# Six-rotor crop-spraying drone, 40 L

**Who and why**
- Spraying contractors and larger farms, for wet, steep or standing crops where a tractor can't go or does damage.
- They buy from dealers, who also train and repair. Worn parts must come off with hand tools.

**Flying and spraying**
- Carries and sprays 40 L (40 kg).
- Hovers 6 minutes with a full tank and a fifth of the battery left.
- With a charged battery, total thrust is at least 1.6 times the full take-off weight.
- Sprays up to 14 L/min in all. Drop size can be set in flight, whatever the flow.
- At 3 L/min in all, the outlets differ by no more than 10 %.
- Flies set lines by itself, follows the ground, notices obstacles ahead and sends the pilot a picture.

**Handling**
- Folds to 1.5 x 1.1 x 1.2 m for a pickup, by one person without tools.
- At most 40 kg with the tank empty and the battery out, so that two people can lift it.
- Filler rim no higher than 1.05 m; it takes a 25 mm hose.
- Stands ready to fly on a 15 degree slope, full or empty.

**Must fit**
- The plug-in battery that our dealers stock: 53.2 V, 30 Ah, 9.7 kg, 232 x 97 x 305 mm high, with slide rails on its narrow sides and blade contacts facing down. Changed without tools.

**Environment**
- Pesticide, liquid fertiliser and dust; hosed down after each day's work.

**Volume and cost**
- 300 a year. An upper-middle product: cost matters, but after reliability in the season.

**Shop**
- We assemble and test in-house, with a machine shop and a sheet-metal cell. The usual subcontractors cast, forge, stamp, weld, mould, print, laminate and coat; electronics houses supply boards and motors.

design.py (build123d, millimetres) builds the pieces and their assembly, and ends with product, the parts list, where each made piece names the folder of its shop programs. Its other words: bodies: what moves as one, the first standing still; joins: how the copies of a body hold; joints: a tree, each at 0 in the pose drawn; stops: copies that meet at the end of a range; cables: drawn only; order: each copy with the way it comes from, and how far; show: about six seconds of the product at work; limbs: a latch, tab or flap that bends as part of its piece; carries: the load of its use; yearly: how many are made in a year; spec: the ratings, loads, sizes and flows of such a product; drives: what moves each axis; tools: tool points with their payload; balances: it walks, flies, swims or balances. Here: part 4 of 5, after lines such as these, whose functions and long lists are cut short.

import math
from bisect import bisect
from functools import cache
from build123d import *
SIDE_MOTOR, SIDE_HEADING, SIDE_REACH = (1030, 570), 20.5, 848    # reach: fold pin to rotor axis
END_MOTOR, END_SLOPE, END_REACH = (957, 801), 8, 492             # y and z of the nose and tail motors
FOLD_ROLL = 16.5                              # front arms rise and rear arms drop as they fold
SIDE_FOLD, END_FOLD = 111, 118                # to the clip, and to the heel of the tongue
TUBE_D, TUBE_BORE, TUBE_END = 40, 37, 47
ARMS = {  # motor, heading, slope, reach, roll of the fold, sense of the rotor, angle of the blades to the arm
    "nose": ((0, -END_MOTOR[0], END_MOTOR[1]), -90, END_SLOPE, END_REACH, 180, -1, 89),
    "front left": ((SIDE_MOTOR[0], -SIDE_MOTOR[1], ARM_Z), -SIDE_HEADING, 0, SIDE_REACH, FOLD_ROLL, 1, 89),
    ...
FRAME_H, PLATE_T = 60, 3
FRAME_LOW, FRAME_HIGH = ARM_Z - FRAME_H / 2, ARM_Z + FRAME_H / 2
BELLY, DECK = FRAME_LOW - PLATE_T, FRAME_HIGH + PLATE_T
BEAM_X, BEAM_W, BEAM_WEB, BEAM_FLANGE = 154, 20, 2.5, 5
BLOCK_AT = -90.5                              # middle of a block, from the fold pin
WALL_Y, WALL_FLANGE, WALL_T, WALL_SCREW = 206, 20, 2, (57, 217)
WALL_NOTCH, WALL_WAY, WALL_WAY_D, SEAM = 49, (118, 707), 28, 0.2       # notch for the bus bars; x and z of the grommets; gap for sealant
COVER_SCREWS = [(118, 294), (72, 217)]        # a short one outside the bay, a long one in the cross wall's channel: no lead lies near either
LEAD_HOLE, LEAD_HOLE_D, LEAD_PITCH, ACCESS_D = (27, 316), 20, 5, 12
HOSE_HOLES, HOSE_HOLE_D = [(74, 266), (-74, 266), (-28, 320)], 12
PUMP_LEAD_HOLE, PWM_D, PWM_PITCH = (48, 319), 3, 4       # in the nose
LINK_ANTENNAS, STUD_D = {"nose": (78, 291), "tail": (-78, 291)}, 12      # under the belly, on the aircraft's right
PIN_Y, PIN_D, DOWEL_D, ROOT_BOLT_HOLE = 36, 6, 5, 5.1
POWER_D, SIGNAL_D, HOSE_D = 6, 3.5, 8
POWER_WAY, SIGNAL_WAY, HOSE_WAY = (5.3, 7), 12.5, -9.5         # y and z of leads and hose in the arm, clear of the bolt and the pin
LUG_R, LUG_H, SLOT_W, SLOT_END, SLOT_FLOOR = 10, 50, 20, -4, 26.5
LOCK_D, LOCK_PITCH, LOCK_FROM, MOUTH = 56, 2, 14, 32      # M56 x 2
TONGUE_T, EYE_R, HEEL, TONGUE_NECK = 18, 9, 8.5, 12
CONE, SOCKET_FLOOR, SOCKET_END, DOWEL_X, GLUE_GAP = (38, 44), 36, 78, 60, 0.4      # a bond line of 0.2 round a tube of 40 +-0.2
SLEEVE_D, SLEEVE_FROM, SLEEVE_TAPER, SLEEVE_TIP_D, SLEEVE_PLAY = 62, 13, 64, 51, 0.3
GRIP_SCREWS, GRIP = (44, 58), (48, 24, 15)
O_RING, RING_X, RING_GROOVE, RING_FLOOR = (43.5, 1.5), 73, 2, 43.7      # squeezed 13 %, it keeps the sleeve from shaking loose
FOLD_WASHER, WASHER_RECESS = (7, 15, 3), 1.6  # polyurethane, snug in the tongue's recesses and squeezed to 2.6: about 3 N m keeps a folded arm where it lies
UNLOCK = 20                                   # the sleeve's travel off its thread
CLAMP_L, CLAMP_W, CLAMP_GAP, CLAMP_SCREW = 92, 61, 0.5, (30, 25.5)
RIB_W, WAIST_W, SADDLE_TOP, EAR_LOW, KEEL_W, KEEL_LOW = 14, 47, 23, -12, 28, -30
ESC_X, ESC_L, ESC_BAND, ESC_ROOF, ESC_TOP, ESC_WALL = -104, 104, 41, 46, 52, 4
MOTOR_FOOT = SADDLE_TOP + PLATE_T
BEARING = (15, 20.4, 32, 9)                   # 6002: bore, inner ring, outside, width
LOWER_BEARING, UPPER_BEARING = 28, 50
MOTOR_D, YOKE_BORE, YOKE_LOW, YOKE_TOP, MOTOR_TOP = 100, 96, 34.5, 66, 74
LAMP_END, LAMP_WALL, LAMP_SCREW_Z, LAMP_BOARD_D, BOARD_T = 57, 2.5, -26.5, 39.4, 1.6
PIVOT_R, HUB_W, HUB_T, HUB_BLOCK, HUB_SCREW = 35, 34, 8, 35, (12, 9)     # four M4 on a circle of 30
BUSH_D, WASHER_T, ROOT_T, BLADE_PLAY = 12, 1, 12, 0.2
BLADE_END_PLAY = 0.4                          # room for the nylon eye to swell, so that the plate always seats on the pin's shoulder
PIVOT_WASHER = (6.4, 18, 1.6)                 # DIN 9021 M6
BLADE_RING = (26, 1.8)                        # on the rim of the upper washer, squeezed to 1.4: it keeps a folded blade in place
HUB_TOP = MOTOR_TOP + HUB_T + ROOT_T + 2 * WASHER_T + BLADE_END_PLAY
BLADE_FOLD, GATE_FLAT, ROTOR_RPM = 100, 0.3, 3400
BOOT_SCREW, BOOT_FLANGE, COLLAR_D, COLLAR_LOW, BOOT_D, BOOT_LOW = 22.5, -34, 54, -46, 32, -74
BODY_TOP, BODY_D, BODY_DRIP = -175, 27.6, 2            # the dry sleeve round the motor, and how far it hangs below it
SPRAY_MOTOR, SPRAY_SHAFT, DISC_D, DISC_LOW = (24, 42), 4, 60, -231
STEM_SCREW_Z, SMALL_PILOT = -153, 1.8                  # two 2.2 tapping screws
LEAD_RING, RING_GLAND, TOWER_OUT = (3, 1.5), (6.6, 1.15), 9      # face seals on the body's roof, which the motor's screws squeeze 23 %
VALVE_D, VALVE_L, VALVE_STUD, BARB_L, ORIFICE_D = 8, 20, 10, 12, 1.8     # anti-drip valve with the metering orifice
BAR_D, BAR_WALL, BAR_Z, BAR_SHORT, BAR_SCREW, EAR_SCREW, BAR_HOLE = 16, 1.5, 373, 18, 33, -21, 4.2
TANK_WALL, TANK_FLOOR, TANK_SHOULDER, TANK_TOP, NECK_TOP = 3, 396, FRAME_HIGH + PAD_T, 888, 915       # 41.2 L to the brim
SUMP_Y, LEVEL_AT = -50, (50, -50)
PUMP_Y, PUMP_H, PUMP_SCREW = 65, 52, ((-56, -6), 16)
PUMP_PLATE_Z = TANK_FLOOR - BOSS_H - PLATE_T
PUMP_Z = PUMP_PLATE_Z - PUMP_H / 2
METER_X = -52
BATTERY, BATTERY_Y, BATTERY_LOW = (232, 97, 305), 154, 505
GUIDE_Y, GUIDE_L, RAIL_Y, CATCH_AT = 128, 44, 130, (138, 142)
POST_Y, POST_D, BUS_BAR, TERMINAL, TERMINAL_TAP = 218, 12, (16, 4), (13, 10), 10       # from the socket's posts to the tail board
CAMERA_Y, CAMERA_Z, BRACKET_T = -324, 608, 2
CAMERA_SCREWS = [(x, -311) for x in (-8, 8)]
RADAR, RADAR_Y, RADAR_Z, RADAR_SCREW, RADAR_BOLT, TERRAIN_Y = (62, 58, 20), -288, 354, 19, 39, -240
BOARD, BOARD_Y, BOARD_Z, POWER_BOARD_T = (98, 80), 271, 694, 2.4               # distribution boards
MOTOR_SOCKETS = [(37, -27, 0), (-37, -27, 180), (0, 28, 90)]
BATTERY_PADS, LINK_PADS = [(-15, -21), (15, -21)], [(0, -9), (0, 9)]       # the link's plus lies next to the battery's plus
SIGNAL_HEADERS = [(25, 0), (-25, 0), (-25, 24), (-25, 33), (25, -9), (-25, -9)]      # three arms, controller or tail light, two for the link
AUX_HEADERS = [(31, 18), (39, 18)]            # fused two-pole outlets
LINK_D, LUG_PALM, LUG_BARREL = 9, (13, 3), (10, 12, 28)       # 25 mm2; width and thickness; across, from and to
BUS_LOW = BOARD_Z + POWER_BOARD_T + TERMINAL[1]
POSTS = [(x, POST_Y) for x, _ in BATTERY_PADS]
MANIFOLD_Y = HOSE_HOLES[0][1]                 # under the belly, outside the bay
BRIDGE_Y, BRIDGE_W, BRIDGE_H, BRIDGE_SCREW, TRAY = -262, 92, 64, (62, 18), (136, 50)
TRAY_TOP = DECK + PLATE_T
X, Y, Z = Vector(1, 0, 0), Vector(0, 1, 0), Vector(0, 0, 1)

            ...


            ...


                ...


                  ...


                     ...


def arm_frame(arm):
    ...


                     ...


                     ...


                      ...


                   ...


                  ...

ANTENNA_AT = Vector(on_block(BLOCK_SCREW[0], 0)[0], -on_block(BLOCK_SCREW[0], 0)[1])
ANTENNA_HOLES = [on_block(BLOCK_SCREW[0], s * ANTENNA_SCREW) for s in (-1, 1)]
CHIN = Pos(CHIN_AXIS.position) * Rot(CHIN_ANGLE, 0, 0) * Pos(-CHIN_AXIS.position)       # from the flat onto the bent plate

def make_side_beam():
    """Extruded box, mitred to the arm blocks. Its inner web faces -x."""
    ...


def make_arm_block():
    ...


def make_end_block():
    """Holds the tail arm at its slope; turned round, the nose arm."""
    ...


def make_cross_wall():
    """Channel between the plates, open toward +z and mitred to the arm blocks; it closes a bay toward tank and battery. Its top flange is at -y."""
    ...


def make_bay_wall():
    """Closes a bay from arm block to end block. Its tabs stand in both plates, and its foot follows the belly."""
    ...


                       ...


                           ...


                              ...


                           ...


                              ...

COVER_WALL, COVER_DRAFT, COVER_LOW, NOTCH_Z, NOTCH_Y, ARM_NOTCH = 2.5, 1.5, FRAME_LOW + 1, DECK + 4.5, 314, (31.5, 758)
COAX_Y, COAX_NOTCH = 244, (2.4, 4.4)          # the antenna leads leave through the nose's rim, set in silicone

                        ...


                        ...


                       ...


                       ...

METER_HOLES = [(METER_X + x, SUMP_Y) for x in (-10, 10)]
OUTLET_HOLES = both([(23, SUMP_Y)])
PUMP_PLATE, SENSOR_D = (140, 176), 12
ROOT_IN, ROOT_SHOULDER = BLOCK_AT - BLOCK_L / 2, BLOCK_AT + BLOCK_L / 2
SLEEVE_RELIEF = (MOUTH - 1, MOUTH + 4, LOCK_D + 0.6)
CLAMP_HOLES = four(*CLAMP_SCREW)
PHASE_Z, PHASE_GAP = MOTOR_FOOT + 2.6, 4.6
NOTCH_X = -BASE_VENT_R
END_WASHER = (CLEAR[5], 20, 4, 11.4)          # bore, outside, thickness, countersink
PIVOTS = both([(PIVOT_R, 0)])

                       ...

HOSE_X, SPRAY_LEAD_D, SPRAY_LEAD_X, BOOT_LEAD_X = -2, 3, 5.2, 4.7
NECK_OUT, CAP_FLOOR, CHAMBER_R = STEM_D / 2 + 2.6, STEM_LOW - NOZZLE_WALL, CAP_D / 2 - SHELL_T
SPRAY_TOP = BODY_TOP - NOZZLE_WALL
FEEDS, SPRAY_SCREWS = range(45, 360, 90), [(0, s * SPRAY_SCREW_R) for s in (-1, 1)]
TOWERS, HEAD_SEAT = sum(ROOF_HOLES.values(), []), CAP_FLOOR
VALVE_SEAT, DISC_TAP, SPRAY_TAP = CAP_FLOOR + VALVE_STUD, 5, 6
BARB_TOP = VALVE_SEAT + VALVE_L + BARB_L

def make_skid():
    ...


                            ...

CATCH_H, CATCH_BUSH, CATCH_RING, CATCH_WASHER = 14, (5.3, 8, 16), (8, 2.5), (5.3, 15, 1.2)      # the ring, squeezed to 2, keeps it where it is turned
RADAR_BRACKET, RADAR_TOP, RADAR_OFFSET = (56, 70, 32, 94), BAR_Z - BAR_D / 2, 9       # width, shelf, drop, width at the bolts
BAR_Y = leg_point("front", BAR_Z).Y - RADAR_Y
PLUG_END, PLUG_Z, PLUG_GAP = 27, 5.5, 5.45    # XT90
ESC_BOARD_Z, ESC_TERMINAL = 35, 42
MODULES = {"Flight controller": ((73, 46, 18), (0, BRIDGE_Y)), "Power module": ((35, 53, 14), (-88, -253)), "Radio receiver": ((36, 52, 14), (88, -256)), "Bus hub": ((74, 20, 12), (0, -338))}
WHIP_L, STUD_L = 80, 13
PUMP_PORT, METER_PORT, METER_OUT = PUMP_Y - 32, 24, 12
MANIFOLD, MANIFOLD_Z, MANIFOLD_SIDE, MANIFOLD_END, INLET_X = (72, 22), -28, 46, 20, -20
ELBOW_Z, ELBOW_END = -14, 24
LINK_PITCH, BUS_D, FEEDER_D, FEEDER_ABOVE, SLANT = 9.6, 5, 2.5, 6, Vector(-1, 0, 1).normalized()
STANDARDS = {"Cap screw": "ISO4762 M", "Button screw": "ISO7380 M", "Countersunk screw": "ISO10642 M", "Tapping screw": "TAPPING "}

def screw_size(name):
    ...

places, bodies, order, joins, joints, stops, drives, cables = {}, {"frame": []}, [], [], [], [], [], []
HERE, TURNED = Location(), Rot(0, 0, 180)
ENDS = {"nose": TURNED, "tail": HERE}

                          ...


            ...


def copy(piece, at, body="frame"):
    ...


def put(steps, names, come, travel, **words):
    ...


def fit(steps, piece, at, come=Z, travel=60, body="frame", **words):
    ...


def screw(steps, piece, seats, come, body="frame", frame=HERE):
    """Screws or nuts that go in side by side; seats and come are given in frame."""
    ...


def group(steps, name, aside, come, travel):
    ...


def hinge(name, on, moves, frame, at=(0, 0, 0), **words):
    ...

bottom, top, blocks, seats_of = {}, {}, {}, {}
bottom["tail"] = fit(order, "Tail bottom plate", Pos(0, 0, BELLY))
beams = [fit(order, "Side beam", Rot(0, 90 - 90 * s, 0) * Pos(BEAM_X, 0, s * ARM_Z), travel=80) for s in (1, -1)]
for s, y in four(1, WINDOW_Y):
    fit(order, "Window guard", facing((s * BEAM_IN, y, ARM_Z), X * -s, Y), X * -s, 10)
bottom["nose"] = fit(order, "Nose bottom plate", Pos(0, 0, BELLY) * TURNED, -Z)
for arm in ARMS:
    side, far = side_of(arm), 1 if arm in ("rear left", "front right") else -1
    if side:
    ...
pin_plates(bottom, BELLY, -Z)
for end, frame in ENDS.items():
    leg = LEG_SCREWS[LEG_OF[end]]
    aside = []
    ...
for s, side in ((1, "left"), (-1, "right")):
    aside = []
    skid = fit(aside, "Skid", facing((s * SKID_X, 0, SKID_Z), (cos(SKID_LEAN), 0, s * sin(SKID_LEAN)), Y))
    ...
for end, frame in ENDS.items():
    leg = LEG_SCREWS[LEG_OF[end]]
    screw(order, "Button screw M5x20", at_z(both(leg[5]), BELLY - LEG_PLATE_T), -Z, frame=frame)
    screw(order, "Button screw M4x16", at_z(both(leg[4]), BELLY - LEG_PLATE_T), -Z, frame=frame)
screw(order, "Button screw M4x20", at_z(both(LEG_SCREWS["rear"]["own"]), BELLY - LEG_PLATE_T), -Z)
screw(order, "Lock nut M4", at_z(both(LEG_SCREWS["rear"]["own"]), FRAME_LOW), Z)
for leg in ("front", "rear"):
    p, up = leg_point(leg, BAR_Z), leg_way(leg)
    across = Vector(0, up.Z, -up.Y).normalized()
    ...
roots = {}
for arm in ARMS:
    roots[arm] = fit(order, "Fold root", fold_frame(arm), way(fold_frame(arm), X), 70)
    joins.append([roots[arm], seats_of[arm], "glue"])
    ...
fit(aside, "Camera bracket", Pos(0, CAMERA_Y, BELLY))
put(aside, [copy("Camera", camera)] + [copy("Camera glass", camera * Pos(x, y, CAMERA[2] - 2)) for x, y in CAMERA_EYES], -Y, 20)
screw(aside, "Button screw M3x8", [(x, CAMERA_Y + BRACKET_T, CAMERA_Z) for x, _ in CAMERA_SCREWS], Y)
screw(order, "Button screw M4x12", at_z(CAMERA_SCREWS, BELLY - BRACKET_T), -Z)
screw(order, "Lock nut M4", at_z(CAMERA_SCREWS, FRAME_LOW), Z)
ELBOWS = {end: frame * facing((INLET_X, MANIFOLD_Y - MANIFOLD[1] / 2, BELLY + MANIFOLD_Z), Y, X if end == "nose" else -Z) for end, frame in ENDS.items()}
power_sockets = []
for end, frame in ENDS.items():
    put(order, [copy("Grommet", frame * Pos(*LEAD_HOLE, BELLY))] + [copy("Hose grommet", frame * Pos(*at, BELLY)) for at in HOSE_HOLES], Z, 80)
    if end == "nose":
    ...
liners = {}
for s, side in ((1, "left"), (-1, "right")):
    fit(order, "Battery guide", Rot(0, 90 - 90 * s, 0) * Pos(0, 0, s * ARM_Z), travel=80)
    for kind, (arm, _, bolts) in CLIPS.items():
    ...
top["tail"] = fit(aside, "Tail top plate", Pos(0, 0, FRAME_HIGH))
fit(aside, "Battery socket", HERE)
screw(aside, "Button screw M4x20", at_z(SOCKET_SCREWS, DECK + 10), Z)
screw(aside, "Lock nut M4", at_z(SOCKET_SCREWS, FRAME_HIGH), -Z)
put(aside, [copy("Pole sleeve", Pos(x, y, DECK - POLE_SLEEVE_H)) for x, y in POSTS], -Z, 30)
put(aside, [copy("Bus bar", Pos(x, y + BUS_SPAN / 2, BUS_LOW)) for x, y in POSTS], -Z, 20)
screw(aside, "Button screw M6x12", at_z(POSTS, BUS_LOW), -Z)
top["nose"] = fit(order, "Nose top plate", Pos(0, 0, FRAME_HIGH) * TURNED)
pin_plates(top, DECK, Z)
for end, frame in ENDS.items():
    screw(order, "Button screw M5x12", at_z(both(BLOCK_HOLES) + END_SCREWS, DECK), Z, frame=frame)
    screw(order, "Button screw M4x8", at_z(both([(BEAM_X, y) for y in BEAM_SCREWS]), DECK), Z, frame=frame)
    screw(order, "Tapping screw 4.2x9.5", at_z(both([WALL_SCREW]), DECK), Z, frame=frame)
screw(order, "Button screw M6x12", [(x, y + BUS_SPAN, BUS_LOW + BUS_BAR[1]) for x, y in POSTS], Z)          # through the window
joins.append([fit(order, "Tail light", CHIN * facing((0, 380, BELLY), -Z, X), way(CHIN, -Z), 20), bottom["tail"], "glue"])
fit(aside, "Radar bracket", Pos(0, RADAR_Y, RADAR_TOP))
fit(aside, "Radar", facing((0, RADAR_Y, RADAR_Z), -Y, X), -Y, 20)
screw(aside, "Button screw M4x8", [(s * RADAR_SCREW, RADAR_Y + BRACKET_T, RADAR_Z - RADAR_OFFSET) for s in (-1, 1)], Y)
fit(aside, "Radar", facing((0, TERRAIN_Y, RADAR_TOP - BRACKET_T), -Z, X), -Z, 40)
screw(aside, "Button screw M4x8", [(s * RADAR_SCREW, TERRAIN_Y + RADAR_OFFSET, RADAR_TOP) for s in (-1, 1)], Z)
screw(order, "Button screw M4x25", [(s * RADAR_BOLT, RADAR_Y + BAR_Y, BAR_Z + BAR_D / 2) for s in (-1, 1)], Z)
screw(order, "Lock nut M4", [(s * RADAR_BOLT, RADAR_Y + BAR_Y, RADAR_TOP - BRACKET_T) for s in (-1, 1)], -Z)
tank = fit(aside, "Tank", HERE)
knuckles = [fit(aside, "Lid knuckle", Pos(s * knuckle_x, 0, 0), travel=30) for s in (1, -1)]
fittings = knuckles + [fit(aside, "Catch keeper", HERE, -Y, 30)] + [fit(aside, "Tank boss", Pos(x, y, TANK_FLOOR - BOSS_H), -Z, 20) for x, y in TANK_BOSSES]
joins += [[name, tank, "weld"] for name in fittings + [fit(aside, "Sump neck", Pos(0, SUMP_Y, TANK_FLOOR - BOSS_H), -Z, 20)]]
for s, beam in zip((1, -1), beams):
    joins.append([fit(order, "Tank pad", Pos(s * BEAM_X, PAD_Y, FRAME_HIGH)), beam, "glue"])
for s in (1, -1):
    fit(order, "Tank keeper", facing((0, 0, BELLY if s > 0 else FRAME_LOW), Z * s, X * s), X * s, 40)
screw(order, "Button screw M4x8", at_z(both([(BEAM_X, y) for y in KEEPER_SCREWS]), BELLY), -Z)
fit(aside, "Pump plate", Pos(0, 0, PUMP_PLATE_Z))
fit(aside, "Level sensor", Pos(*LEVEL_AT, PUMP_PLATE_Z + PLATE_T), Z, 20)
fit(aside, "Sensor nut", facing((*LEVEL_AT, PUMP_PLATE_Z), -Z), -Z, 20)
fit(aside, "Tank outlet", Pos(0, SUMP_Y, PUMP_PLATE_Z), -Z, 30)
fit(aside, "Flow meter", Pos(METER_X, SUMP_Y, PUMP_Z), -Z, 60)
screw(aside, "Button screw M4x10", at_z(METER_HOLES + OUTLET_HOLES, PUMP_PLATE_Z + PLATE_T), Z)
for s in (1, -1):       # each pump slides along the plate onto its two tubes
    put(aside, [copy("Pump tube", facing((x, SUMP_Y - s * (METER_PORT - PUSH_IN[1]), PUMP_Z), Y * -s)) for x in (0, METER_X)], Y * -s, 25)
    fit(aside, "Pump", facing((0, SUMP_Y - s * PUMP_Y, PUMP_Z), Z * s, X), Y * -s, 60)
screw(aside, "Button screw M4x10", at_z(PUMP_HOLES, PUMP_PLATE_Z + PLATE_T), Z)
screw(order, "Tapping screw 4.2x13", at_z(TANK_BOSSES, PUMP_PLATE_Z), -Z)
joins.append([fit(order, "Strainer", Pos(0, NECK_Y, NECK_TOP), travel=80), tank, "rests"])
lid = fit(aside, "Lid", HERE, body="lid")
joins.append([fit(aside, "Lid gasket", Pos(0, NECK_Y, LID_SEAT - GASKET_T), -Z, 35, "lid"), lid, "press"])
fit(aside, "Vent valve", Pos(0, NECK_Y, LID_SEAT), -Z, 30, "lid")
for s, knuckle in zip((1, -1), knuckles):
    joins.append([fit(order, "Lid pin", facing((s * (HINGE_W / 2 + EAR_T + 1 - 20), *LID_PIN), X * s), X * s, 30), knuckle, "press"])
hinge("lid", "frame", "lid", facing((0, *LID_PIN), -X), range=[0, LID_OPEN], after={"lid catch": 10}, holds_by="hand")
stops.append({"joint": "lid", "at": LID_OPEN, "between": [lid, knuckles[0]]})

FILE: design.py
# ---- arms
TUBES = {"Left arm tube": (SIDE_REACH, FOLD_ROLL), "Right arm tube": (SIDE_REACH, -FOLD_ROLL), "End arm tube": (END_REACH, 0)}
SWUNG = {"rear left": -11, "rear right": 11}          # these blades lie a little outward, to pass the front hinges
CLOSED = {arm: {**{f"{arm} blade {k}": way_back - ARMS[arm][6] + SWUNG.get(arm, 0) for k, way_back in ((1, 175), (2, 5))}, f"{arm} lock.slide": UNLOCK, f"{arm} lock.turn": 360 * UNLOCK / LOCK_PITCH} for arm in ARMS}
# Fold with the battery in. The right side goes first, with tail and nose, then the left: without its battery the aircraft would tip if both rear arms went forward together.
FOLD_ORDER = ["rear right", "tail", "front right", "nose", "rear left", "front left"]
FOLDED = {arm: {f"{arm} fold": SIDE_FOLD if side_of(arm) else END_FOLD} for arm in ARMS}
for arm, (_, _, _, reach, roll, sense, angle) in ARMS.items():
    a, root, fold = arm_frame(arm), root_frame(arm), fold_frame(arm)
    out, up, side = way(a, X), way(a, Z), side_of(arm)
    limb, bell, disc_body = f"{arm} arm", f"{arm} rotor", f"{arm} disc"

    # tube and socket are bonded in a jig that clocks them, and pinned while the epoxy is wet; with its washers soaped, the tongue slides into the root's fork
    aside = []
    socket = fit(aside, "Tube socket", fold, body=limb)
    brake = fit(aside, "Sleeve ring", fold * facing((RING_X, 0, 0), X), out, 12, limb)
    tube = fit(aside, {1: "Left", -1: "Right", 0: "End"}[side] + " arm tube", a, out, 60, limb)
    joins += [[tube, socket, "glue"], [fit(aside, "Tube pin", fold * facing((DOWEL_X, -22.5, 0), Y), way(fold, Y), 60, limb), socket, "press"]]
    for s in (1, -1):
        joins.append([fit(aside, "Fold washer", fold * facing((0, PIN_Y, s * (TONGUE_T / 2 - WASHER_RECESS)), Z * s), way(fold, Z * s), 10, limb), socket, "press"])
    group(order, f"{arm} tube", aside, out, 60)
    head = 1 if way(fold, Z).Z > 0 else -1
    screw(order, "Cap screw M6x60", [(0, PIN_Y, head * LUG_H / 2)], Z * head, frame=fold)
    screw(order, "Lock nut M6", [(0, PIN_Y, -head * LUG_H / 2)], Z * -head, frame=fold)
    lock = fit(order, "Lock sleeve" if side else "End sleeve", root, out, reach + 80, f"{arm} sleeve")
    if not side:
        fit(order, "Sleeve grip", root, -up, 20, f"{arm} sleeve")
        screw(order, "Button screw M4x8", [(x, 0, -SLEEVE_D / 2 - 2.5) for x in GRIP_SCREWS], -Z, f"{arm} sleeve", root)

    # motor
    motor, rotor, spun = [], [], a * Rot(0, 0, angle)
    base = fit(motor, "Motor base", a, body=limb)
    for z in (UPPER_BEARING, LOWER_BEARING):
        rings = [copy("Bearing outer ring", a * Pos(0, 0, z), limb), copy("Bearing inner ring", a * Pos(0, 0, z), bell)]
        put(motor, rings, -up, 45)
        if z == UPPER_BEARING:
            joins.append([rings[0], base, "press"])
            fit(motor, "Bearing spacer", a * Pos(0, 0, LOWER_BEARING + BEARING[3]), -up, 40, bell)
    stator = [copy("Stator core", a, limb), copy("Stator winding", a, limb)]
    put(motor, stator, up, 45)
    cap = fit(rotor, "Rotor cap", spun, body=bell)
    shaft, magnets = fit(rotor, "Motor shaft", spun, up, 60, bell), fit(rotor, "Magnet ring", spun, -up, 20, bell)
    joins += [[stator[0], base, "glue"], [shaft, cap, "press"], [magnets, cap, "press"]]      # the ring has retaining compound too, and the bell is balanced with putty
    group(motor, f"{arm} bell", rotor, up, 50)
    washer_z = LOWER_BEARING - END_WASHER[2]
    fit(motor, "Shaft washer", spun * Pos(0, 0, washer_z), -up, 15, bell)
    screw(motor, "Countersunk screw M5x12", [(0, 0, washer_z)], -Z, bell, spun)

    # mount, controller, motor: the screws from below draw them all onto the tube
    esc = a * Pos(ESC_X, 0, 0)
    saddles = [fit(order, "Motor saddle", at, up, 40, limb) for at in (a, esc)]
    plate = fit(order, "Motor plate", a * Pos(0, 0, SADDLE_TOP), up, 20, limb)
    joins.append([fit(order, "Lead bush", esc, up, 15, limb), plate, "press"])
    fit(order, "Wave washer", a * Pos(0, 0, MOTOR_FOOT), up, 10, limb)
    order.append({"group": f"{arm} motor", "steps": motor})
    aside = []
    case = fit(aside, "Controller case", esc, body=limb)
    joins.append([fit(aside, "Speed controller", esc, -up, 35, limb), case, "glue"])
    order.append({"group": f"{arm} controller", "steps": aside})
    put(order, [f"@{arm} motor", f"@{arm} controller"], up, 40)          # as one unit: the phase leads are soldered on the bench
    clamp, strap = fit(order, "Motor clamp", a, -up, 40, limb), fit(order, "Tube strap", esc * Pos(-CLAMP_SCREW[0], 0, 0), -up, 40, limb)
    screw(order, "Cap screw M4x45", at_z(CLAMP_HOLES + [(ESC_X + x, y) for x, y in CLAMP_HOLES[:2]], EAR_LOW), -Z, limb, a)
    screw(order, "Cap screw M4x35", at_z(CLAMP_HOLES[2:], CLAMP_GAP), -Z, limb, esc)
    screw(order, "Button screw M4x12", [(-CLAMP_SCREW[0], 0, KEEL_LOW)], -Z, limb, esc)

    # lamp
    aside = []
    lens = fit(aside, "Lamp cap", a * facing((CLAMP_L / 2, 0, 0), X, -Z), body=limb)
    joins.append([fit(aside, "Lamp board", a * facing((TUBE_END, 0, 0), X, Y), -out, 20, limb), lens, "glue"])
    group(order, f"{arm} lamp", aside, out, 30)
    screw(order, "Button screw M3x8", [(CLAMP_L / 2 + LAMP_WALL, 0, LAMP_SCREW_Z)], X, limb, a)

    # nozzle
    boot = fit(order, "Stem boot", a, -up, 25, limb)
    fit(order, "Boot collar", a, -up, 60, limb)
    screw(order, "Cap screw M3x25", at_z(both([(BOOT_SCREW, 0)]), COLLAR_LOW), -Z, limb, a)
    aside = []
    body = fit(aside, "Nozzle body", a, body=limb)
    spray = [copy("Spray motor", a, limb), copy("Spray shaft", a, disc_body)]
    put(aside, spray, -up, 60)
    put(aside, [copy("Lead ring", a * Pos(*at, BODY_TOP + RING_GLAND[1] / 2), limb) for at in TOWERS], up, 10)
    fit(aside, "Nozzle cap", a, up, 60, limb)
    screw(aside, "Cap screw M2x12", at_z(SPRAY_SCREWS, HEAD_SEAT), Z, limb, a)
    disc = fit(aside, "Spray disc", a, -up, 25, disc_body)
    screw(aside, "Cap screw M2x6", [(0, 0, DISC_LOW)], -Z, disc_body, a)
    valve = [copy("Metering valve", a * Pos(HOSE_X, 0, VALVE_SEAT), limb), copy("Hose ferrule", a * Pos(HOSE_X, 0, VALVE_SEAT + VALVE_L), limb)]
    put(aside, valve, up, 30)         # with its hose crimped on, which is then drawn up through stem and arm
    joins += [[disc, spray[1], "press"], [fit(order, "Nozzle stem", a, -up, 35, limb), boot, "press"]]
    group(order, f"{arm} nozzle", aside, -up, 45)
    for mouth, along in either_side(NECK_OUT, STEM_SCREW_Z):
        screw(order, "Tapping screw 2.2x6.5", [mouth], -along, limb, a)

    # propeller
    aside = []
    hub = fit(aside, "Propeller hub", spun * Pos(0, 0, MOTOR_TOP), body=bell)
    joins += [[fit(aside, "Blade bush", spun * Pos(x, y, MOTOR_TOP), -up, 30, bell), hub, "press"] for x, y in PIVOTS]
    group(order, f"{arm} hub", aside, up, 20)
    for k in (1, 2):
        pivot = spun * Rot(0, 0, 180 * (k - 1)) * Pos(PIVOT_R, 0, MOTOR_TOP + HUB_T)
        fit(order, "Blade washer", pivot, up, 25, bell)
        aside = []
        spar, wing = [fit(aside, f"{piece} {'CCW' if sense > 0 else 'CW'}", pivot * Pos(0, 0, WASHER_T + ROOT_T / 2), up, 25, f"{arm} blade {k}") for piece in ("Spar", "Blade")]
        joins.append([wing, spar, "overmould"])
        group(order, f"{arm} blade {k}", aside, up, 25)
        fit(order, "Blade washer", pivot * Pos(0, 0, WASHER_T + ROOT_T), up, 25, bell)
        drag = fit(order, "Blade ring", pivot * Pos(0, 0, WASHER_T + ROOT_T + (WASHER_T + BLADE_END_PLAY) / 2), up, 25, bell)
        hinge(f"{arm} blade {k}", bell, f"{arm} blade {k}", pivot, range=[-BLADE_FOLD, BLADE_FOLD], holds_by=[drag, wing])
        stops += [{"joint": f"{arm} blade {k}", "at": s * BLADE_FOLD, "between": [wing, hub]} for s in (-1, 1)]
    fit(order, "Hub plate", spun * Pos(0, 0, HUB_TOP), up, 20, bell)
    screw(order, "Button screw M4x35", at_z(four(*HUB_SCREW), HUB_TOP + PLATE_T), Z, bell, spun)
    put(order, [copy("Pivot washer", spun * Pos(x, y, HUB_TOP + PLATE_T), bell) for x, y in PIVOTS], up, 10)
    screw(order, "Button screw M6x12", at_z(PIVOTS, HUB_TOP + PLATE_T + PIVOT_WASHER[2]), Z, bell, spun)

    # axes
    after = {k: v for other in FOLD_ORDER[:FOLD_ORDER.index(arm)] for k, v in {**CLOSED[other], **FOLDED[other]}.items()} | CLOSED[arm]
    # The sleeve holds the open arm. Folded, a side arm is held by its clip, and an end arm lies on its heel by its weight and its friction washers
    hinge(f"{arm} fold", "frame", limb, fold, (0, PIN_Y, 0), range=[0, SIDE_FOLD if side else END_FOLD], after=after, holds_by=[lock, roots[arm]])
    stops += [{"joint": f"{arm} fold", "at": 0, "between": [socket, roots[arm]]},
              {"joint": f"{arm} fold", "at": SIDE_FOLD, "between": [tube, liners[arm]]} if side else {"joint": f"{arm} fold", "at": END_FOLD, "between": [socket, roots[arm]]}]
    # The sleeve is a greased union nut: for nine turns it screws on the root at 2 mm a turn, then it slides free on the arm
    run = reach + ESC_X - ESC_L / 2 - SOCKET_END
    joints.append({"name": f"{arm} lock", "type": "turn-slide", "on": limb, "moves": f"{arm} sleeve", "at": xyz(root.position), "axis": xyz(out),
                   "range": [0, run], "holds_by": [brake, lock]})
    stops += [{"joint": f"{arm} lock.slide", "at": 0, "between": [lock, socket]}, {"joint": f"{arm} lock.slide", "at": run, "between": [lock, plate]}]
    hinge(bell, limb, bell, a)
    hinge(disc_body, limb, disc_body, a)
    # Warm, the motor gives 6.5 N m at 65 A in its phases and 12 at 126 A; 14.3 kg of thrust takes 6.1 N m at 2550 rpm, 25.5 kg 10.9 N m at 3400
    # A nozzle's share of both pumps, 2.7 L/min, takes 0.05 N m at the disc's full speed
    drives += [{"joint": bell, "by": [stator[0], magnets], "rated": 6.5, "peak": 12, "speed": ROTOR_RPM * 6, "brake": False},
               {"joint": disc_body, "by": spray, "rated": 0.06, "peak": 0.12, "speed": 12000 * 6, "brake": False}]

# ---- the decks: the arms' plugs, modules on adhesive pads, antennas, gaskets, covers
for at, name, middle in power_sockets:       # sprung contacts hold the plugs, which pull out by hand
    lifted = point(at, PLUG_END + 4, 0, 0)
    order.append({"put": [plug := copy("Power plug", at)], "path": [xyz(way(at, X) * 11), xyz(Z * 22), xyz((middle.X - lifted.X, middle.Y - lifted.Y, 0)), xyz(Z * 60)]})
    joins.append([plug, name, "press"])
tray = fit(order, "Controller tray", Pos(0, BRIDGE_Y, DECK))
for name, (_, at) in MODULES.items():
    on_tray = name == "Flight controller"
    joins.append([fit(order, name, Pos(*at, TRAY_TOP if on_tray else DECK)), tray if on_tray else top["nose"], "glue"])
bridge = fit(order, "Receiver bridge", Pos(0, BRIDGE_Y, TRAY_TOP))
screw(order, "Button screw M3x8", at_z(four(*BRIDGE_SCREW), BRACKET_T), Z, frame=Pos(0, BRIDGE_Y, TRAY_TOP))
joins.append([fit(order, "Satellite receiver", Pos(0, BRIDGE_Y, TRAY_TOP + BRIDGE_H)), bridge, "glue"])
for s in (1, -1):
    fit(order, "Antenna", Pos(s * ANTENNA_AT.X, ANTENNA_AT.Y, DECK) * Rot(0, 0, -s * SIDE_HEADING))
screw(order, "Button screw M3x10", at_z(both(ANTENNA_HOLES), DECK + 3.5), Z, frame=TURNED)
for end, frame in ENDS.items():
    joins.append([fit(order, f"{end.title()} gasket", frame * Pos(0, 0, DECK), travel=100), top[end], "glue"])
    aside = []
    shell = fit(aside, f"{end.title()} cover", frame)
    joins += [[fit(aside, "Cover insert", frame * facing((*at, DECK), -Z), -Z, 15), shell, "press"] for at in both(COVER_SCREWS)]
    group(order, f"{end} cover", aside, Z, 140)
    put(order, [copy("Button screw M5x12", frame * facing((*at, FRAME_HIGH), -Z)) for at in both(COVER_SCREWS[:1])], -Z, 85)
    screw(order, "Cap screw M5x80", at_z(both(COVER_SCREWS[1:]), BELLY), -Z, frame=frame)

# ---- battery
battery = fit(order, "Battery", HERE, travel=330, body="battery")
for s, side in ((1, "left"), (-1, "right")):
    at = facing((s * CATCH_AT[0], CATCH_AT[1], DECK), Z, X * s)
    fit(order, "Catch bush", at, travel=30)
    catch = fit(order, "Battery catch", at, body=f"{side} catch", travel=30)
    spring = fit(order, "Catch ring", at * Pos(0, 0, (CATCH_H + CATCH_BUSH[2]) / 2), travel=20)
    fit(order, "Catch washer", at * Pos(0, 0, CATCH_BUSH[2]), travel=20)
    screw(order, "Button screw M5x30", [(0, 0, CATCH_BUSH[2] + CATCH_WASHER[2])], Z, frame=at)
    hinge(f"{side} catch", "frame", f"{side} catch", at, holds_by=[spring, catch])
joints.append({"name": "battery", "type": "slide", "on": "frame", "moves": "battery", "at": [0, BATTERY_Y, DECK], "axis": [0, 0, 1], "range": [0, 240],
               "comes_out": True, "after": {"left catch": 180, "right catch": 180}, "holds_by": "hand"})
stops.append({"joint": "battery", "at": 0, "between": [battery, top["tail"]]})


# ================================================================ leads and hoses
# The link ends in crimped lugs, and the phase leads are soldered on the bench. The boards are varnished, and their terminals and plugs sealed with silicone.
# Left undrawn: keyed plugs on the thin leads, the braided sleeve round the leads and hose in each fold, and ties along leg and crossbar
def lead(d, finish, *path, on=("frame",), coil=(0, ())):
    """A lead from corner to corner, bent at BEND diameters. on: the body of each corner; the last one named takes the rest.
    coil: a corner, and the places and directions that follow it."""
    path, on = [Vector(p) for p in path], [*on, *[on[-1]] * len(path)]
    ways = [(b - a).normalized() for a, b in zip(path, path[1:])]
    through, r = [(on[0], path[0], ways[0])], BEND * d
    for k, (body, corner, u, v) in enumerate(zip(on[1:], path[1:], ways, ways[1:]), 1):
        half = u.get_angle(v) / 2
        arc = [(corner - u * r * tan(half), u), (corner + (v - u).normalized() * r * (1 / cos(half) - 1), (u + v).normalized()), (corner + v * r * tan(half), v)] if half > 2 else [(corner, v)]
        through += [(body, *p) for p in (arc if half > 25 else arc[::2]) + list(coil[1] if k == coil[0] else [])]
    through.append((on[len(path) - 1], path[-1], ways[-1]))
    cables.append({"d": d, "finish": finish, "through": [[body, xyz(p), xyz(v)] for body, p, v in through]})


def slack(root, d, y, z, start, end, turns):
    """What the fold needs: the leads lie twisted along the tube's wall, and draw together as the arm folds."""
    def at(t):
        ease = min(turns * t, turns * (1 - t), 1)
        swell = 1 + ((TUBE_BORE / 2 - 1 - d / 2) / math.hypot(y, z) - 1) * ease * (2 - ease)
        return point(root * Rot(360 * turns * t, 0, 0), start + (end - start) * t, y * swell, z * swell)
    return [(at(t), (at(t + 0.001) - at(t - 0.001)).normalized()) for k in range(1, 5 * turns) for t in [k / 5 / turns]]


def points(frame, *path): return [point(frame, *p) for p in path]
def on_board(at, z): return (at[0], BOARD_Y + at[1], z)


BEND, RED, SHEATH, HOSE = 3.2, "red rubber", "black rubber", "#c8d0d4 plastic"
PAD_Z, HEADER_Z, LOOP_Z = BOARD_Z + POWER_BOARD_T, BOARD_Z + POWER_BOARD_T + 6.5, FRAME_HIGH - 6
for arm, (_, _, _, reach, *_) in ARMS.items():
    a, root, limb = arm_frame(arm), root_frame(arm), f"{arm} arm"
    end = "nose" if ARMS[arm][0][1] < 0 else "tail"
    bay, s = ENDS[end], side_of(arm) * (1 if end == "tail" else -1)
    k = (1, -1, 0).index(s)
    plug = bay * Pos(*on_board(MOTOR_SOCKETS[k], PAD_Z + PLUG_Z)) * Rot(0, 0, MOTOR_SOCKETS[k][2])

    def in_arm(d, finish, near, y, z, far):
        start, end = DOWEL_X + 12, reach + ESC_X - 40
        fold = points(root, (BLOCK_AT - 14 if s else BLOCK_AT - 4, y, z), (-20, y, z), (DOWEL_X - 10, y, z), (start - 8, y, z), (end + 8, y, z))
        lead(d, finish, *near, *fold, *points(a, *far), on=["frame"] * (len(near) + 2) + [limb], coil=(len(near) + 3, slack(root, d, y, z, start, end, 5 if s else 3)))

    for pole, finish in ((1, RED), (-1, SHEATH)):
        y = pole * POWER_WAY[0]
        near = points(plug, (PLUG_END, pole * PLUG_GAP, 0), (PLUG_END + (22 if s else 7), pole * PLUG_GAP, 0)) + (points(root, (ROOT_IN - 14, y, POWER_WAY[1] - 2)) if s else [])
        in_arm(POWER_D, finish, near, y, POWER_WAY[1], [(ESC_X + 5, y, POWER_WAY[1]), (ESC_X + 5, y, ESC_BOARD_Z)])
    near = points(bay, on_board(SIGNAL_HEADERS[k], HEADER_Z), on_board(SIGNAL_HEADERS[k], HEADER_Z + (12.3 if s else 12.5)))
    near += points(bay, (84 * s, MANIFOLD_Y + 2, HEADER_Z + 6)) + points(root, (ROOT_IN - 13, 0, SIGNAL_WAY + 2)) if s else points(root, (ROOT_IN - 14, 0, SIGNAL_WAY))
    in_arm(SIGNAL_D, SHEATH, near, 0, SIGNAL_WAY, [(ESC_X - 4, 0, SIGNAL_WAY), (ESC_X - 4, 0, ESC_BOARD_Z - 1.4)])
    (x, y), low = HOSE_HOLES[k], BELLY + MANIFOLD_Z
    near = points(bay, (MANIFOLD_SIDE * s, y, low) if s else (x, MANIFOLD_Y + MANIFOLD_END, low), (x, y, low), (x, y, BELLY + (28 if s else 24)))
    near += points(root, (ROOT_IN - 19, 0, HOSE_WAY) if s else (ROOT_IN - 10, 0, HOSE_WAY - 3))
    in_arm(HOSE_D, HOSE, near, 0, HOSE_WAY, [(ESC_X + 20, 0, HOSE_WAY), (-45, 0, 6), (HOSE_X, 0, 6), (HOSE_X, 0, BARB_TOP)])
    for y, finish in ((-PHASE_GAP, RED), (0, SHEATH), (PHASE_GAP, "yellow rubber")):
        lead(4, finish, *points(a, (ESC_X + ESC_TERMINAL, y, PHASE_Z), (NOTCH_X - 4, y, PHASE_Z)), on=[limb])
    lead(SPRAY_LEAD_D, SHEATH, *points(a, (ESC_X + 7, 0, ESC_BOARD_Z), (ESC_X + 7, 0, 13), (BOOT_LEAD_X, 0, 13), (BOOT_LEAD_X, 0, BOOT_LOW), (SPRAY_LEAD_X, 0, BARB_TOP + 20), (SPRAY_LEAD_X, 0, SPRAY_TOP)), on=[limb])
    lead(3, SHEATH, *points(a, (ESC_X + 3, 0, ESC_BOARD_Z), (ESC_X + 3, 0, 8), (ESC_X + 45, 10, 8), (10, 10, 4), (TUBE_END - 14, 0, 0), (TUBE_END, 0, 0)), on=[limb])


def to_beam(end, side, start, above, turn):
    """From its first corners in a bay over the arm's leads, from x = turn aslant through the cross wall's grommet, and in at the window of the left or right beam."""
    s, z = side * (1 if end == "tail" else -1), WALL_WAY[1] + above
    def slant(x, z): return (s * x, WALL_Y + WALL_T / 2 + WALL_WAY[0] - x, z)
    return points(ENDS[end], *start, slant(turn, z + 13), slant(90, z + 11), slant(109, z), slant(BEAM_X, z), (s * BEAM_X, 130, z))


def from_lug(end, at):
    """The minus lead climbs, and comes in over the plus lead."""
    s, z = 1 if end == "tail" else -1, BUS_LOW + LUG_BARREL[0] / 2 + 0.2
    return [on_board((s * x, at[1]), z + up) for x, up in [(LUG_BARREL[2], 0), (LUG_BARREL[2] + 9, 0)] + [(66, 14)] * (at[1] > 0)]

def from_header(at): return [on_board(at, HEADER_Z), on_board(at, LOOP_Z + 1.5)]


for at, finish, above, turn in zip(LINK_PADS, (RED, SHEATH), (-LINK_PITCH / 2, LINK_PITCH / 2), (63, 77)):
    lead(LINK_D, finish, *to_beam("tail", 1, from_lug("tail", at), above, turn), *to_beam("nose", 1, from_lug("nose", at), above, turn)[::-1])
lead(BUS_D, SHEATH, *to_beam("tail", -1, from_header(SIGNAL_HEADERS[5]), 0, 63), *to_beam("nose", -1, from_header(SIGNAL_HEADERS[4]), 0, 63)[::-1])

# the nose deck
def front_of(name): return MODULES[name][1][1] - MODULES[name][0][1] / 2


PORT_Z, DROP_Y, UNDER = DECK + 7, LEAD_HOLE[1], BELLY - 17
DROPS = [LEAD_HOLE[0] + k * LEAD_PITCH for k in (-1, 0, 1)]
controller, converter, radio, hub_rear = front_of("Flight controller"), front_of("Power module"), front_of("Radio receiver"), front_of("Bus hub") + MODULES["Bus hub"][0][1]
aux, bus = [point(TURNED, *on_board(at, HEADER_Z)) for at in (AUX_HEADERS[0], SIGNAL_HEADERS[3])]
lead(3.5, RED, aux, aux + Z * 7, (aux.X, -303, LOOP_Z), (aux.X, -303, PORT_Z + 1), (-82, -303, PORT_Z), (-82, converter, PORT_Z))
lead(3, SHEATH, (-94, converter, PORT_Z + 3), (-94, -297, PORT_Z + 4), (-28, -297, PORT_Z + 6), (-28, controller, PORT_Z + 6))
lead(4, SHEATH, bus, (bus.X, bus.Y, PORT_Z), (bus.X, controller, PORT_Z))
lead(4, SHEATH, (0, controller, PORT_Z - 1), (0, hub_rear, PORT_Z - 1))
lead(3, SHEATH, (31, controller, PORT_Z + 3), (31, -298, PORT_Z + 3), (88, -298, PORT_Z), (88, radio, PORT_Z))
lead(3, SHEATH, (0, BRIDGE_Y - 25, TRAY_TOP + BRIDGE_H + 4), (0, -299, TRAY_TOP + BRIDGE_H + 4), (0, -299, PORT_Z + 6), (0, controller, PORT_Z + 6))
COAX_Z, RECEIVER_Z = NOTCH_Z + 3.2, TRAY_TOP + BRIDGE_H + 5
for s in (1, -1):
    lead(2, SHEATH, (s * 25, BRIDGE_Y, RECEIVER_Z), (s * 40, BRIDGE_Y, RECEIVER_Z), (s * 50, BRIDGE_Y + 2, RECEIVER_Z - 8), (s * 52, -COAX_Y - 6, PORT_Z + 22), (s * 112, -COAX_Y - 6, PORT_Z + 14),
         (s * 128, -COAX_Y, COAX_Z), (s * (ANTENNA_AT.X - 9), -COAX_Y, COAX_Z))


def from_hub(x): return [(x, hub_rear, PORT_Z), (x, -DROP_Y, PORT_Z)]


def behind_leg(z):
    p = leg_point("front", z)
    return (-p.X - 9, p.Y + 12.5, z)


lead(3, SHEATH, (98, radio, PORT_Z + 2), (98, -307, PORT_Z + 6), (0, -307, PORT_Z + 14), (-DROPS[0], -DROP_Y, PORT_Z + 14), (-DROPS[0], -DROP_Y, UNDER), (-DROPS[0], CAMERA_Y + 12, CAMERA_Z), (-DROPS[0], CAMERA_Y, CAMERA_Z))
bar_y = RADAR_Y + BAR_Y
lead(3.5, SHEATH, *from_hub(-DROPS[2]), (-DROPS[2], -DROP_Y, UNDER), (-96, -303, UNDER), (-170, -232, UNDER - 4), (-172, -208, UNDER - 30), behind_leg(UNDER - 75), behind_leg(BAR_Z + 50),
     (-leg_point("front", BAR_Z).X + 2, bar_y + 24, BAR_Z), (-110, bar_y + 11, BAR_Z), (-62, bar_y + 11, BAR_Z), (-52, TERRAIN_Y, RADAR_TOP - 12), (-RADAR[0] / 2, TERRAIN_Y, RADAR_TOP - 12))
lead(3, SHEATH, (RADAR[0] / 2, TERRAIN_Y - 15, RADAR_TOP - 12), (RADAR[0] / 2 + 12, TERRAIN_Y - 15, RADAR_TOP - 12), (RADAR[0] / 2 + 12, RADAR_Y - 8, RADAR_TOP - 12), (RADAR[0] / 2, RADAR_Y - 8, RADAR_TOP - 12))

# the two feeders of the radio link; the tail's lies over the bus lead in the right beam
FEEDER_Y, FEEDER_Z = -LINK_ANTENNAS["nose"][1], LOOP_Z + 2.5
def from_radio(x, z, drop, across): return [(x, radio, z), (x, FEEDER_Y, z), (drop, FEEDER_Y, z), (drop, FEEDER_Y, across)]
def to_antenna(end, z): return points(ENDS[end], (*LINK_ANTENNAS[end], z), (*LINK_ANTENNAS[end], BELLY + STUD_L))


lead(FEEDER_D, SHEATH, *from_radio(75, PORT_Z - 2, 50, FEEDER_Z - 8), *to_antenna("nose", FEEDER_Z - 8))
lead(FEEDER_D, SHEATH, *from_radio(81, PORT_Z + 3, 42, FEEDER_Z), *to_beam("nose", -1, [(10, -FEEDER_Y, FEEDER_Z), (30, 275, FEEDER_Z)], FEEDER_ABOVE, 50),
     *to_beam("tail", -1, [], FEEDER_ABOVE, 63)[::-1], *to_antenna("tail", FEEDER_Z - 3))

# the spray circuit runs on the aircraft's right side and behind the tank
RISER_X, HOSE_Z, meter_out = -151, BELLY + MANIFOLD_Z, METER_X - 32
nose_port, tail_port = [point(ELBOWS[end], ELBOW_END, 0, ELBOW_Z) for end in ENDS]
lead(12, HOSE, nose_port, (-62, nose_port.Y, HOSE_Z), (RISER_X, -160, HOSE_Z), (RISER_X, SUMP_Y - METER_OUT, HOSE_Z), (RISER_X, SUMP_Y - METER_OUT, PUMP_Z), (meter_out, SUMP_Y - METER_OUT, PUMP_Z))
lead(12, HOSE, tail_port, (tail_port.X, tail_port.Y, 560), (-60, 222, 420), (-126, 110, PUMP_Z + 20), (-126, SUMP_Y + METER_OUT, PUMP_Z), (meter_out, SUMP_Y + METER_OUT, PUMP_Z))
lead(3.5, SHEATH, *from_hub(-DROPS[1]), (-DROPS[1], -DROP_Y, HOSE_Z - 14), (-70, -250, HOSE_Z - 14), (RISER_X + 3, -160, HOSE_Z - 14), (RISER_X + 3, SUMP_Y - 24, HOSE_Z - 14), (RISER_X + 3, SUMP_Y - 24, PUMP_Z + 17),
     (-110, SUMP_Y, PUMP_Z + 17), (METER_X - 21, SUMP_Y, PUMP_Z + 17))
lead(3, SHEATH, (*LEVEL_AT, PUMP_PLATE_Z - 9), (*LEVEL_AT, PUMP_Z - 14), (20, SUMP_Y + 21, PUMP_Z - 16), (-20, SUMP_Y + 21, PUMP_Z - 16), (-24, SUMP_Y + 8, PUMP_Z - 10), (METER_X + 21, SUMP_Y + 8, PUMP_Z - 10))
rear_pump, front_pump, GAP_Z = SUMP_Y + PUMP_Y + 24, SUMP_Y - PUMP_Y + 24, PUMP_Z + 12
for at, drop, last in zip(AUX_HEADERS, DROPS[1:], ([(30, 75, GAP_Z), (30, rear_pump, GAP_Z - 12)], [(40, 80, GAP_Z + 5), (67, 44, GAP_Z), (67, -58, GAP_Z), (42, -72, GAP_Z - 12), (42, front_pump, GAP_Z - 12)])):
    lead(4, SHEATH, on_board(at, HEADER_Z), on_board(at, HEADER_Z + 14), (drop, DROP_Y, HEADER_Z + 14), (drop, DROP_Y, HOSE_Z - 20), (drop - 25, 214, HOSE_Z - 70), (drop - 45, 210, 410), (drop - 35, 150, TANK_FLOOR - 8), *last)
# each pump takes its speed by a lead of its own from the flight controller, apart from its supply and from the rotors' bus
for k, last in enumerate(([(28, SUMP_Y - 30, PUMP_Z + 18), (28, SUMP_Y - PUMP_Y + 21, PUMP_Z + 11)],
                          [(-96, SUMP_Y - 35, PUMP_Z + 23), (-96, SUMP_Y + 30, PUMP_Z + 23), (42, SUMP_Y + 28, PUMP_Z + 16), (42, SUMP_Y + PUMP_Y - 21, PUMP_Z + 11)])):
    (x, y), port, low, riser = PUMP_LEAD_HOLE, -12 - 6 * k, HOSE_Z - 19 - 4 * k, SUMP_Y - 30 - 5 * k
    x += (k - 0.5) * PWM_PITCH
    lead(PWM_D, SHEATH, (port, controller, PORT_Z + 11), (port, -305 + 4 * k, PORT_Z + 11), (-x, -305 + 4 * k, PORT_Z + 11), (-x, -y, PORT_Z + 4), (-x, -y, low), (-70, -250, low), (RISER_X + 3, -160, low),
         (RISER_X + 3, riser, low), (RISER_X + 3, riser, last[0][2]), *last)
light = on_board(SIGNAL_HEADERS[3], HEADER_Z)
lead(3, SHEATH, light, (*light[:2], HEADER_Z + 10), (DROPS[0], DROP_Y, HEADER_Z + 10), (DROPS[0], DROP_Y, BELLY - 11), *points(CHIN, (8, 350, BELLY - 6), (8, 371, BELLY - 4)))

# ================================================================ pieces
BLACK, DARK = "#2a2a2c paint", "#303032 plastic"
def made(material, finish, **words): return {"material": material, "finish": finish, **words}
def bought(name, finish, material, grams, **words): return {"bought": name, "finish": finish, "material": material, "grams": grams, **words}
def thread(d, pitch, start, end, male=False): return {"male": male, "d": d, "pitch": pitch, "from": list(start), "to": list(end)}


BAR, PROFILE, SHEET, NYLON = "aluminium 6061-T6", "aluminium 6063-T6", "aluminium 5052-H32", "PA6-GF30"
SLEEVE_THREAD = [thread(LOCK_D, LOCK_PITCH, (SLEEVE_FROM, 0, 0), (SLEEVE_RELIEF[0], 0, 0))]
STATOR = "stator 90 x 20, 36 slots, 3 turns a tooth in star, wound for 80 rpm/V at 53 V, 2.5 kW, 4 kW for seconds"
SPRAY = "brushless motor 24 x 42, 44 to 61 V 90 W, sealed to IP67, with driver and PWM speed input, off without a signal"
VALVE = "in-line anti-drip valve, opens at 0.3 bar, with 1.8 orifice, sealed M5 stud, and barb with crimp ferrule for 8 x 6 hose, 10 bar"
CAMERA_UNIT = "FPV camera with two LED lamps, 12 V 8 W"
pieces = {
    "Side beam": made(PROFILE, "#48484a paint"), "Arm block": made(BAR, BLACK), "End block": made(BAR, BLACK), "Cross wall": made(PROFILE, BLACK), "Bay wall": made(SHEET, BLACK),
    **{f"{end} {level} plate": made(SHEET, BLACK) for end in ("Nose", "Tail") for level in ("top", "bottom")},
    "Nose cover": made("ASA", "#f01820 plastic"), "Tail cover": made("ASA", "#f01820 plastic"), "Nose gasket": made("foam", "black rubber"), "Tail gasket": made("foam", "black rubber"),
    "Skid": made(BAR, BLACK), "Front leg plate": made(SHEET, BLACK), "Rear leg plate": made(SHEET, BLACK), "Foot half": made("rubber EPDM", "black rubber"),
    "Front crossbar": made(BAR, BLACK), "Rear crossbar": made(BAR, BLACK), "Bar clamp A": made(NYLON, DARK), "Bar clamp B": made(NYLON, DARK),
    **{f"{kind} clip {side}": made(NYLON, DARK) for kind in ("High", "Low") for side in ("left", "right")}, "Clip liner": made("rubber EPDM", "black rubber"),
    "Battery guide": made(PROFILE, BLACK), "Battery catch": made("PA12", DARK), "Bus bar": made("copper", "#c8c8c8 paint"), "Pole sleeve": made("PBT-GF30 V0", DARK),
    "Camera bracket": made(SHEET, BLACK), "Radar bracket": made(SHEET, BLACK), "Controller tray": made(SHEET, BLACK), "Receiver bridge": made(SHEET, "aluminium"), "Distribution board": made("FR4", "green plastic"),
    "Tank": made("HDPE", "#d4d4d4 plastic"), "Tank boss": made("HDPE", "#d4d4d4 plastic"), "Sump neck": made("HDPE", "#d4d4d4 plastic"), "Lid knuckle": made("HDPE", DARK), "Catch keeper": made("HDPE", DARK),
    "Lid": made("PP", DARK), "Lid gasket": made("foam", "black rubber"), "Tank pad": made("rubber EPDM", "black rubber"), "Tank keeper": made(SHEET, BLACK), "Pump plate": made(SHEET, BLACK),
    "Fold root": made(BAR, BLACK, threads=[thread(LOCK_D, LOCK_PITCH, (LOCK_FROM, 0, 0), (MOUTH, 0, 0), True)]), "Tube socket": made(BAR, BLACK),
    "Lock sleeve": made(BAR, BLACK, threads=SLEEVE_THREAD), "End sleeve": made(BAR, BLACK, threads=SLEEVE_THREAD), "Sleeve grip": made("PA12", DARK), "Root bung": made("rubber EPDM", "black rubber"),
    "Motor saddle": made(PROFILE, BLACK), "Motor clamp": made(PROFILE, BLACK), "Tube strap": made(PROFILE, BLACK), "Motor plate": made(SHEET, BLACK), "Controller case": made(PROFILE, BLACK),
    "Lamp cap": made("PC", "#505054 plastic"), "Lamp board": made("FR4", "white plastic"),
    "Motor base": made(BAR, BLACK), "Rotor cap": made(BAR, BLACK), "Motor shaft": made("stainless steel 303", "stainless steel"), "Bearing spacer": made(BAR, "aluminium"), "Shaft washer": made("stainless steel 303", "stainless steel"),
    "Propeller hub": made(BAR, BLACK), "Hub plate": made(SHEET, BLACK), "Blade bush": made("stainless steel 303", "stainless steel"),
    **{f"{piece} {hand}": made(NYLON, "#3c3c3e plastic") for piece in ("Blade", "Spar") for hand in ("CCW", "CW")},
    "Stem boot": made("rubber EPDM", "black rubber"), "Boot collar": made(BAR, BLACK), "Nozzle stem": made(BAR, BLACK), "Nozzle cap": made(NYLON, DARK), "Nozzle body": made(NYLON, DARK), "Spray disc": made("acetal (POM)", DARK),

    **{name: bought(f"carbon fibre tube 40 x 37 x {reach - SOCKET_FLOOR + TUBE_END}, drilled for the {name[:-5].lower()}", "#4a4a4c plastic", "carbon fibre", round(0.28 * (reach + 18))) for name, (reach, _) in TUBES.items()},
    "Stator core": bought(STATOR, "steel", "electrical steel M270-35A", 415), "Stator winding": bought(STATOR, "copper", "copper", 190),
    "Magnet ring": bought("rotor ring 100 x 31.5 with 42 NdFeB magnets N48SH", BLACK, "steel", 255),
    "Bearing inner ring": {"bought": "BEARING 6002"}, "Bearing outer ring": {"bought": "BEARING 6002"},
    "Wave washer": bought("bearing preload spring washer 26.5 x 31.5 x 0.4, 3.5 high when free", "steel", "spring steel", 0.7),
    "Speed controller": bought("sensorless FOC speed controller board, 14S, 80 V, 150 A peak, CAN, with fused 53 V and 12 V outlets and a PWM output", "green plastic", "FR4", 120),
    "Metering valve": bought(VALVE, "stainless steel", "stainless steel 316", 7, threads=[thread(5, 0.8, (0, 0, 0), (0, 0, -VALVE_STUD), True)]),
    "Hose ferrule": bought(VALVE, "stainless steel", "stainless steel 316", 2),
    "Spray motor": bought(SPRAY, "stainless steel", "stainless steel", 75, threads=[thread(2, 0.4, (x, y, SPRAY_TOP), (x, y, SPRAY_TOP - SPRAY_TAP)) for x, y in SPRAY_SCREWS]),
    "Spray shaft": bought(SPRAY, "stainless steel", "stainless steel", 5, threads=[thread(2, 0.4, (0, 0, DISC_LOW + 2), (0, 0, DISC_LOW + 2 + DISC_TAP))]),
    "Blade washer": bought("PTFE thrust washer 12 x 26 x 1", "black plastic", "PTFE", 1), "Pivot washer": bought("large washer DIN 9021 M6, A2", "stainless steel", "stainless steel 304", 2.8),
    "Battery": bought("lithium polymer battery 14S 53.2 V 30 Ah in a hard plug-in case, with BMS, protection, 600 A fuse, thermistor and switch", "#3a3a3c plastic", "PC-ABS", 9700),
    "Battery socket": bought("battery blade socket with guide pins, 100 V, 300 A continuous, 600 A peak", "black plastic", "PA6-GF30 V0", 170,
                             threads=[thread(6, 1, (x, y, BUS_LOW + BUS_BAR[1]), (x, y, BUS_LOW + BUS_BAR[1] + TERMINAL_TAP)) for x, y in POSTS]),
    "Board terminal": bought("solder-in power terminal M6, tinned brass, 300 A continuous, 600 A peak", "brass", "brass", 10, threads=[thread(6, 1, (0, 0, TERMINAL[1]), (0, 0, TERMINAL[1] - TERMINAL_TAP))]),
    "Link lug": bought("tubular crimp lug 25 mm2, M6, tinned copper, with adhesive heat-shrink on its barrel", "#c8c8c8 paint", "copper", 10),
    "Power socket": bought("XT90PW board socket 90 A", "yellow plastic", "PA6", 9), "Power plug": bought("XT90 lead plug 90 A", "yellow plastic", "PA6", 8),
    "Flight controller": bought("agricultural flight controller with IMU, barometer, two CAN ports and two PWM pump outputs, 5 V 5 W", "#202428 plastic", "aluminium", 90),
    "Power module": bought("power module, 36 to 100 V in, 12 V and 5 V out, 60 W, each outlet fused", "black plastic", "aluminium", 45),
    "Radio receiver": bought("2.4 GHz radio receiver with video link, camera port and two antenna sockets, 12 V 4 W, and 8 W for the camera", "#28304a plastic", "aluminium", 45),
    "Bus hub": bought("CAN bus hub, 12 V", "black plastic", "ABS", 30), "Satellite receiver": bought("dual-antenna RTK GNSS receiver with heading output and standby compass, 5 V 2 W", "black plastic", "ABS", 40),
    "Antenna": bought("helical RTK GNSS post antenna with flange", DARK, "ABS", 20), "Tail light": bought("LED tail light 12 V 1 W", "#802020 plastic", "PC", 10),
    "Link antenna": bought("2.4 GHz bulkhead dipole antenna, 80 long, IP67, with RG316 feeder and stud M12 x 1.5", DARK, "TPU", 14, threads=[thread(STUD_D, 1.5, (0, 0, 0), (0, 0, STUD_L), True)]),
    "Camera": bought(CAMERA_UNIT, "black plastic", "aluminium", 95, threads=[thread(3, 0.5, (x, 0, 0), (x, 0, 8)) for x, _ in CAMERA_SCREWS]), "Camera glass": bought(CAMERA_UNIT, "white plastic", "glass", 1),
    "Radar": bought("24 GHz radar module, CAN, 12 V 2 W", "#242426 plastic", "PC", 90, threads=[thread(4, 0.7, (s * RADAR_SCREW, -RADAR_OFFSET, 0), (s * RADAR_SCREW, -RADAR_OFFSET, 8)) for s in (-1, 1)]),
    "Pump": bought("brushless diaphragm pump 44 to 61 V 100 W, 8 L/min, with 5 bar bypass valve, driver with opto-isolated PWM input, and 12 mm push-in ports", DARK, "PP", 520,
                   threads=[thread(4, 0.7, (x, y * PUMP_SCREW[1], s * PUMP_H / 2), (x, y * PUMP_SCREW[1], s * (PUMP_H / 2 - 9))) for x in PUMP_SCREW[0] for y, s in four(1, 1)]),
    "Flow meter": bought("two-channel flow meter, 12 mm push-in ports, 12 V", "black plastic", "PP", 70, threads=[thread(4, 0.7, (x - METER_X, 0, PUMP_H / 2), (x - METER_X, 0, PUMP_H / 2 - 9)) for x, _ in METER_HOLES]),
    "Tank outlet": bought("suction filter, 50 mesh, with 24 mm O-ring spigot, stop valve, screw-off bowl, drain cock and two 12 mm push-in ports", "black plastic", "PP", 70,
                          threads=[thread(4, 0.7, (x, 0, 0), (x, 0, -9)) for x, _ in OUTLET_HOLES]),
    "Pump tube": bought("polyethylene tube 12 x 9, 41 long", "#c8d0d4 plastic", "LDPE", 2),
    "Level sensor": bought("capacitive through-wall liquid level switch, 12 V, stud M12 x 1.5", "black plastic", "PP", 15, threads=[thread(SENSOR_D, 1.5, (0, 0, 0), (0, 0, -12), True)]),
    "Sensor nut": bought("plastic back nut M12 x 1.5", "black plastic", "PP", 2, threads=[thread(SENSOR_D, 1.5, (0, 0, 0), (0, 0, 7))]),
    "Strainer": bought("filler strainer basket 176 x 72, 40 mesh", "white plastic", "PP", 35),
    "Hose manifold": bought("flanged push-in manifold G1/4 to 3 x 8 mm", "black plastic", "acetal (POM)", 45,
                            threads=[thread(13, 1.337, (INLET_X, -MANIFOLD[1] / 2, MANIFOLD_Z), (INLET_X, 10 - MANIFOLD[1] / 2, MANIFOLD_Z))]),
    "Hose elbow": bought("push-in swivel elbow G1/4 to 12 mm", "black plastic", "acetal (POM)", 20, threads=[thread(13, 1.337, (0, 0, 0), (0, 0, 9), True)]),
    **{name: bought(f"membrane grommet for a {hole} mm hole in {wall} mm sheet, pierced for {what}", "black rubber", "rubber EPDM", round(hole / 10)) for name, hole, wall, what in (
        ("Grommet", LEAD_HOLE_D, PLATE_T, "three leads"), ("Hose grommet", HOSE_HOLE_D, PLATE_T, "a hose"), ("Link grommet", WALL_WAY_D, WALL_T, "two leads"), ("Bus grommet", WALL_WAY_D, WALL_T, "a lead and a feeder"),
        ("Nose bus grommet", WALL_WAY_D, WALL_T, "a feeder and a lead"), ("Pump lead grommet", HOSE_HOLE_D, PLATE_T, "two leads"))},
    "Drain valve": bought("snap-in duckbill drain valve for a 10 mm hole in 3 mm sheet, no opening pressure", "black rubber", "silicone", 0.7),
    "Window guard": bought("rubber edge guard for 2.5 mm sheet, 118 long", "black rubber", "rubber EPDM", 2),
    "Lead bush": bought("rubber sleeve grommet 26 x 10 for a 28 mm hole", "black rubber", "rubber EPDM", 1),
    "Vent valve": bought("umbrella check valve 16 for a 3 mm hole, opens at 0.5 kPa", "black rubber", "rubber FKM", 0.4),
    "Board spacer": bought("hexagon spacer M3 x 22", "brass", "brass", 3.5, threads=[thread(3, 0.5, (0, 0, 0), (0, 0, BOARD_Z - FRAME_LOW))]),
    "Tube pin": {"bought": "ISO2338 5x45"}, "Lid pin": bought("grooved pin ISO 8740 4x20, A2", "stainless steel", "stainless steel 303", 2),
    "Fold washer": bought("polyurethane rubber friction washer 7 x 15 x 3, 80 Shore A", "black rubber", "TPU", 0.5),
    "Spring pin": bought("spring pin ISO 8752 5x8, A2", "stainless steel", "stainless spring steel 301", 0.8), "Cover insert": {"bought": "INSERT M5x10"},
    "Catch bush": bought("round spacer 8 x 5.3 x 16, A2", "stainless steel", "stainless steel 303", 3.6), "Catch washer": bought("large washer DIN 9021 M5, A2", "stainless steel", "stainless steel 304", 1.5),
    **{name: {"bought": f"ORING {inside}x{cord}"} for name, (inside, cord) in (("Sleeve ring", O_RING), ("Blade ring", BLADE_RING), ("Catch ring", CATCH_RING), ("Lead ring", LEAD_RING))},
    "Lock nut M4": {"bought": "ISO10511 M4", "finish": "stainless steel"}, "Lock nut M6": {"bought": "ISO7040 M6", "finish": "stainless steel"},
    **{name: {"bought": STANDARDS[screw_size(name)[0]] + name.split()[-1].lstrip("M"), "finish": "stainless steel"} for name in places if " screw " in name},
}
for name, piece in pieces.items():
    if "bought" not in piece:
        piece["folder"] = name.lower().replace(" ", "_")


def copies(piece, shape): return [at * shape for at in places[piece]]


if __name__ == "__main__":
    assembly = Compound(children=[
        *copies("Side beam", make_side_beam()),  # Side beam
        *copies("Arm block", make_arm_block()),  # Arm block
        *copies("End block", make_end_block()),  # End block
        *copies("Cross wall", make_cross_wall()),  # Cross wall
        *copies("Bay wall", make_bay_wall()),  # Bay wall
        *copies("Nose top plate", make_nose_top_plate()),  # Nose top plate
        *copies("Nose bottom plate", make_nose_bottom_plate()),  # Nose bottom plate
        *copies("Tail top plate", make_tail_top_plate()),  # Tail top plate
        *copies("Tail bottom plate", make_tail_bottom_plate()),  # Tail bottom plate
        *copies("Nose cover", make_nose_cover()),  # Nose cover
        *copies("Tail cover", make_tail_cover()),  # Tail cover
        *copies("Nose gasket", make_nose_gasket()),  # Nose gasket
        *copies("Tail gasket", make_tail_gasket()),  # Tail gasket
        *copies("Skid", make_skid()),  # Skid
        *copies("Front leg plate", make_front_leg_plate()),  # Front leg plate
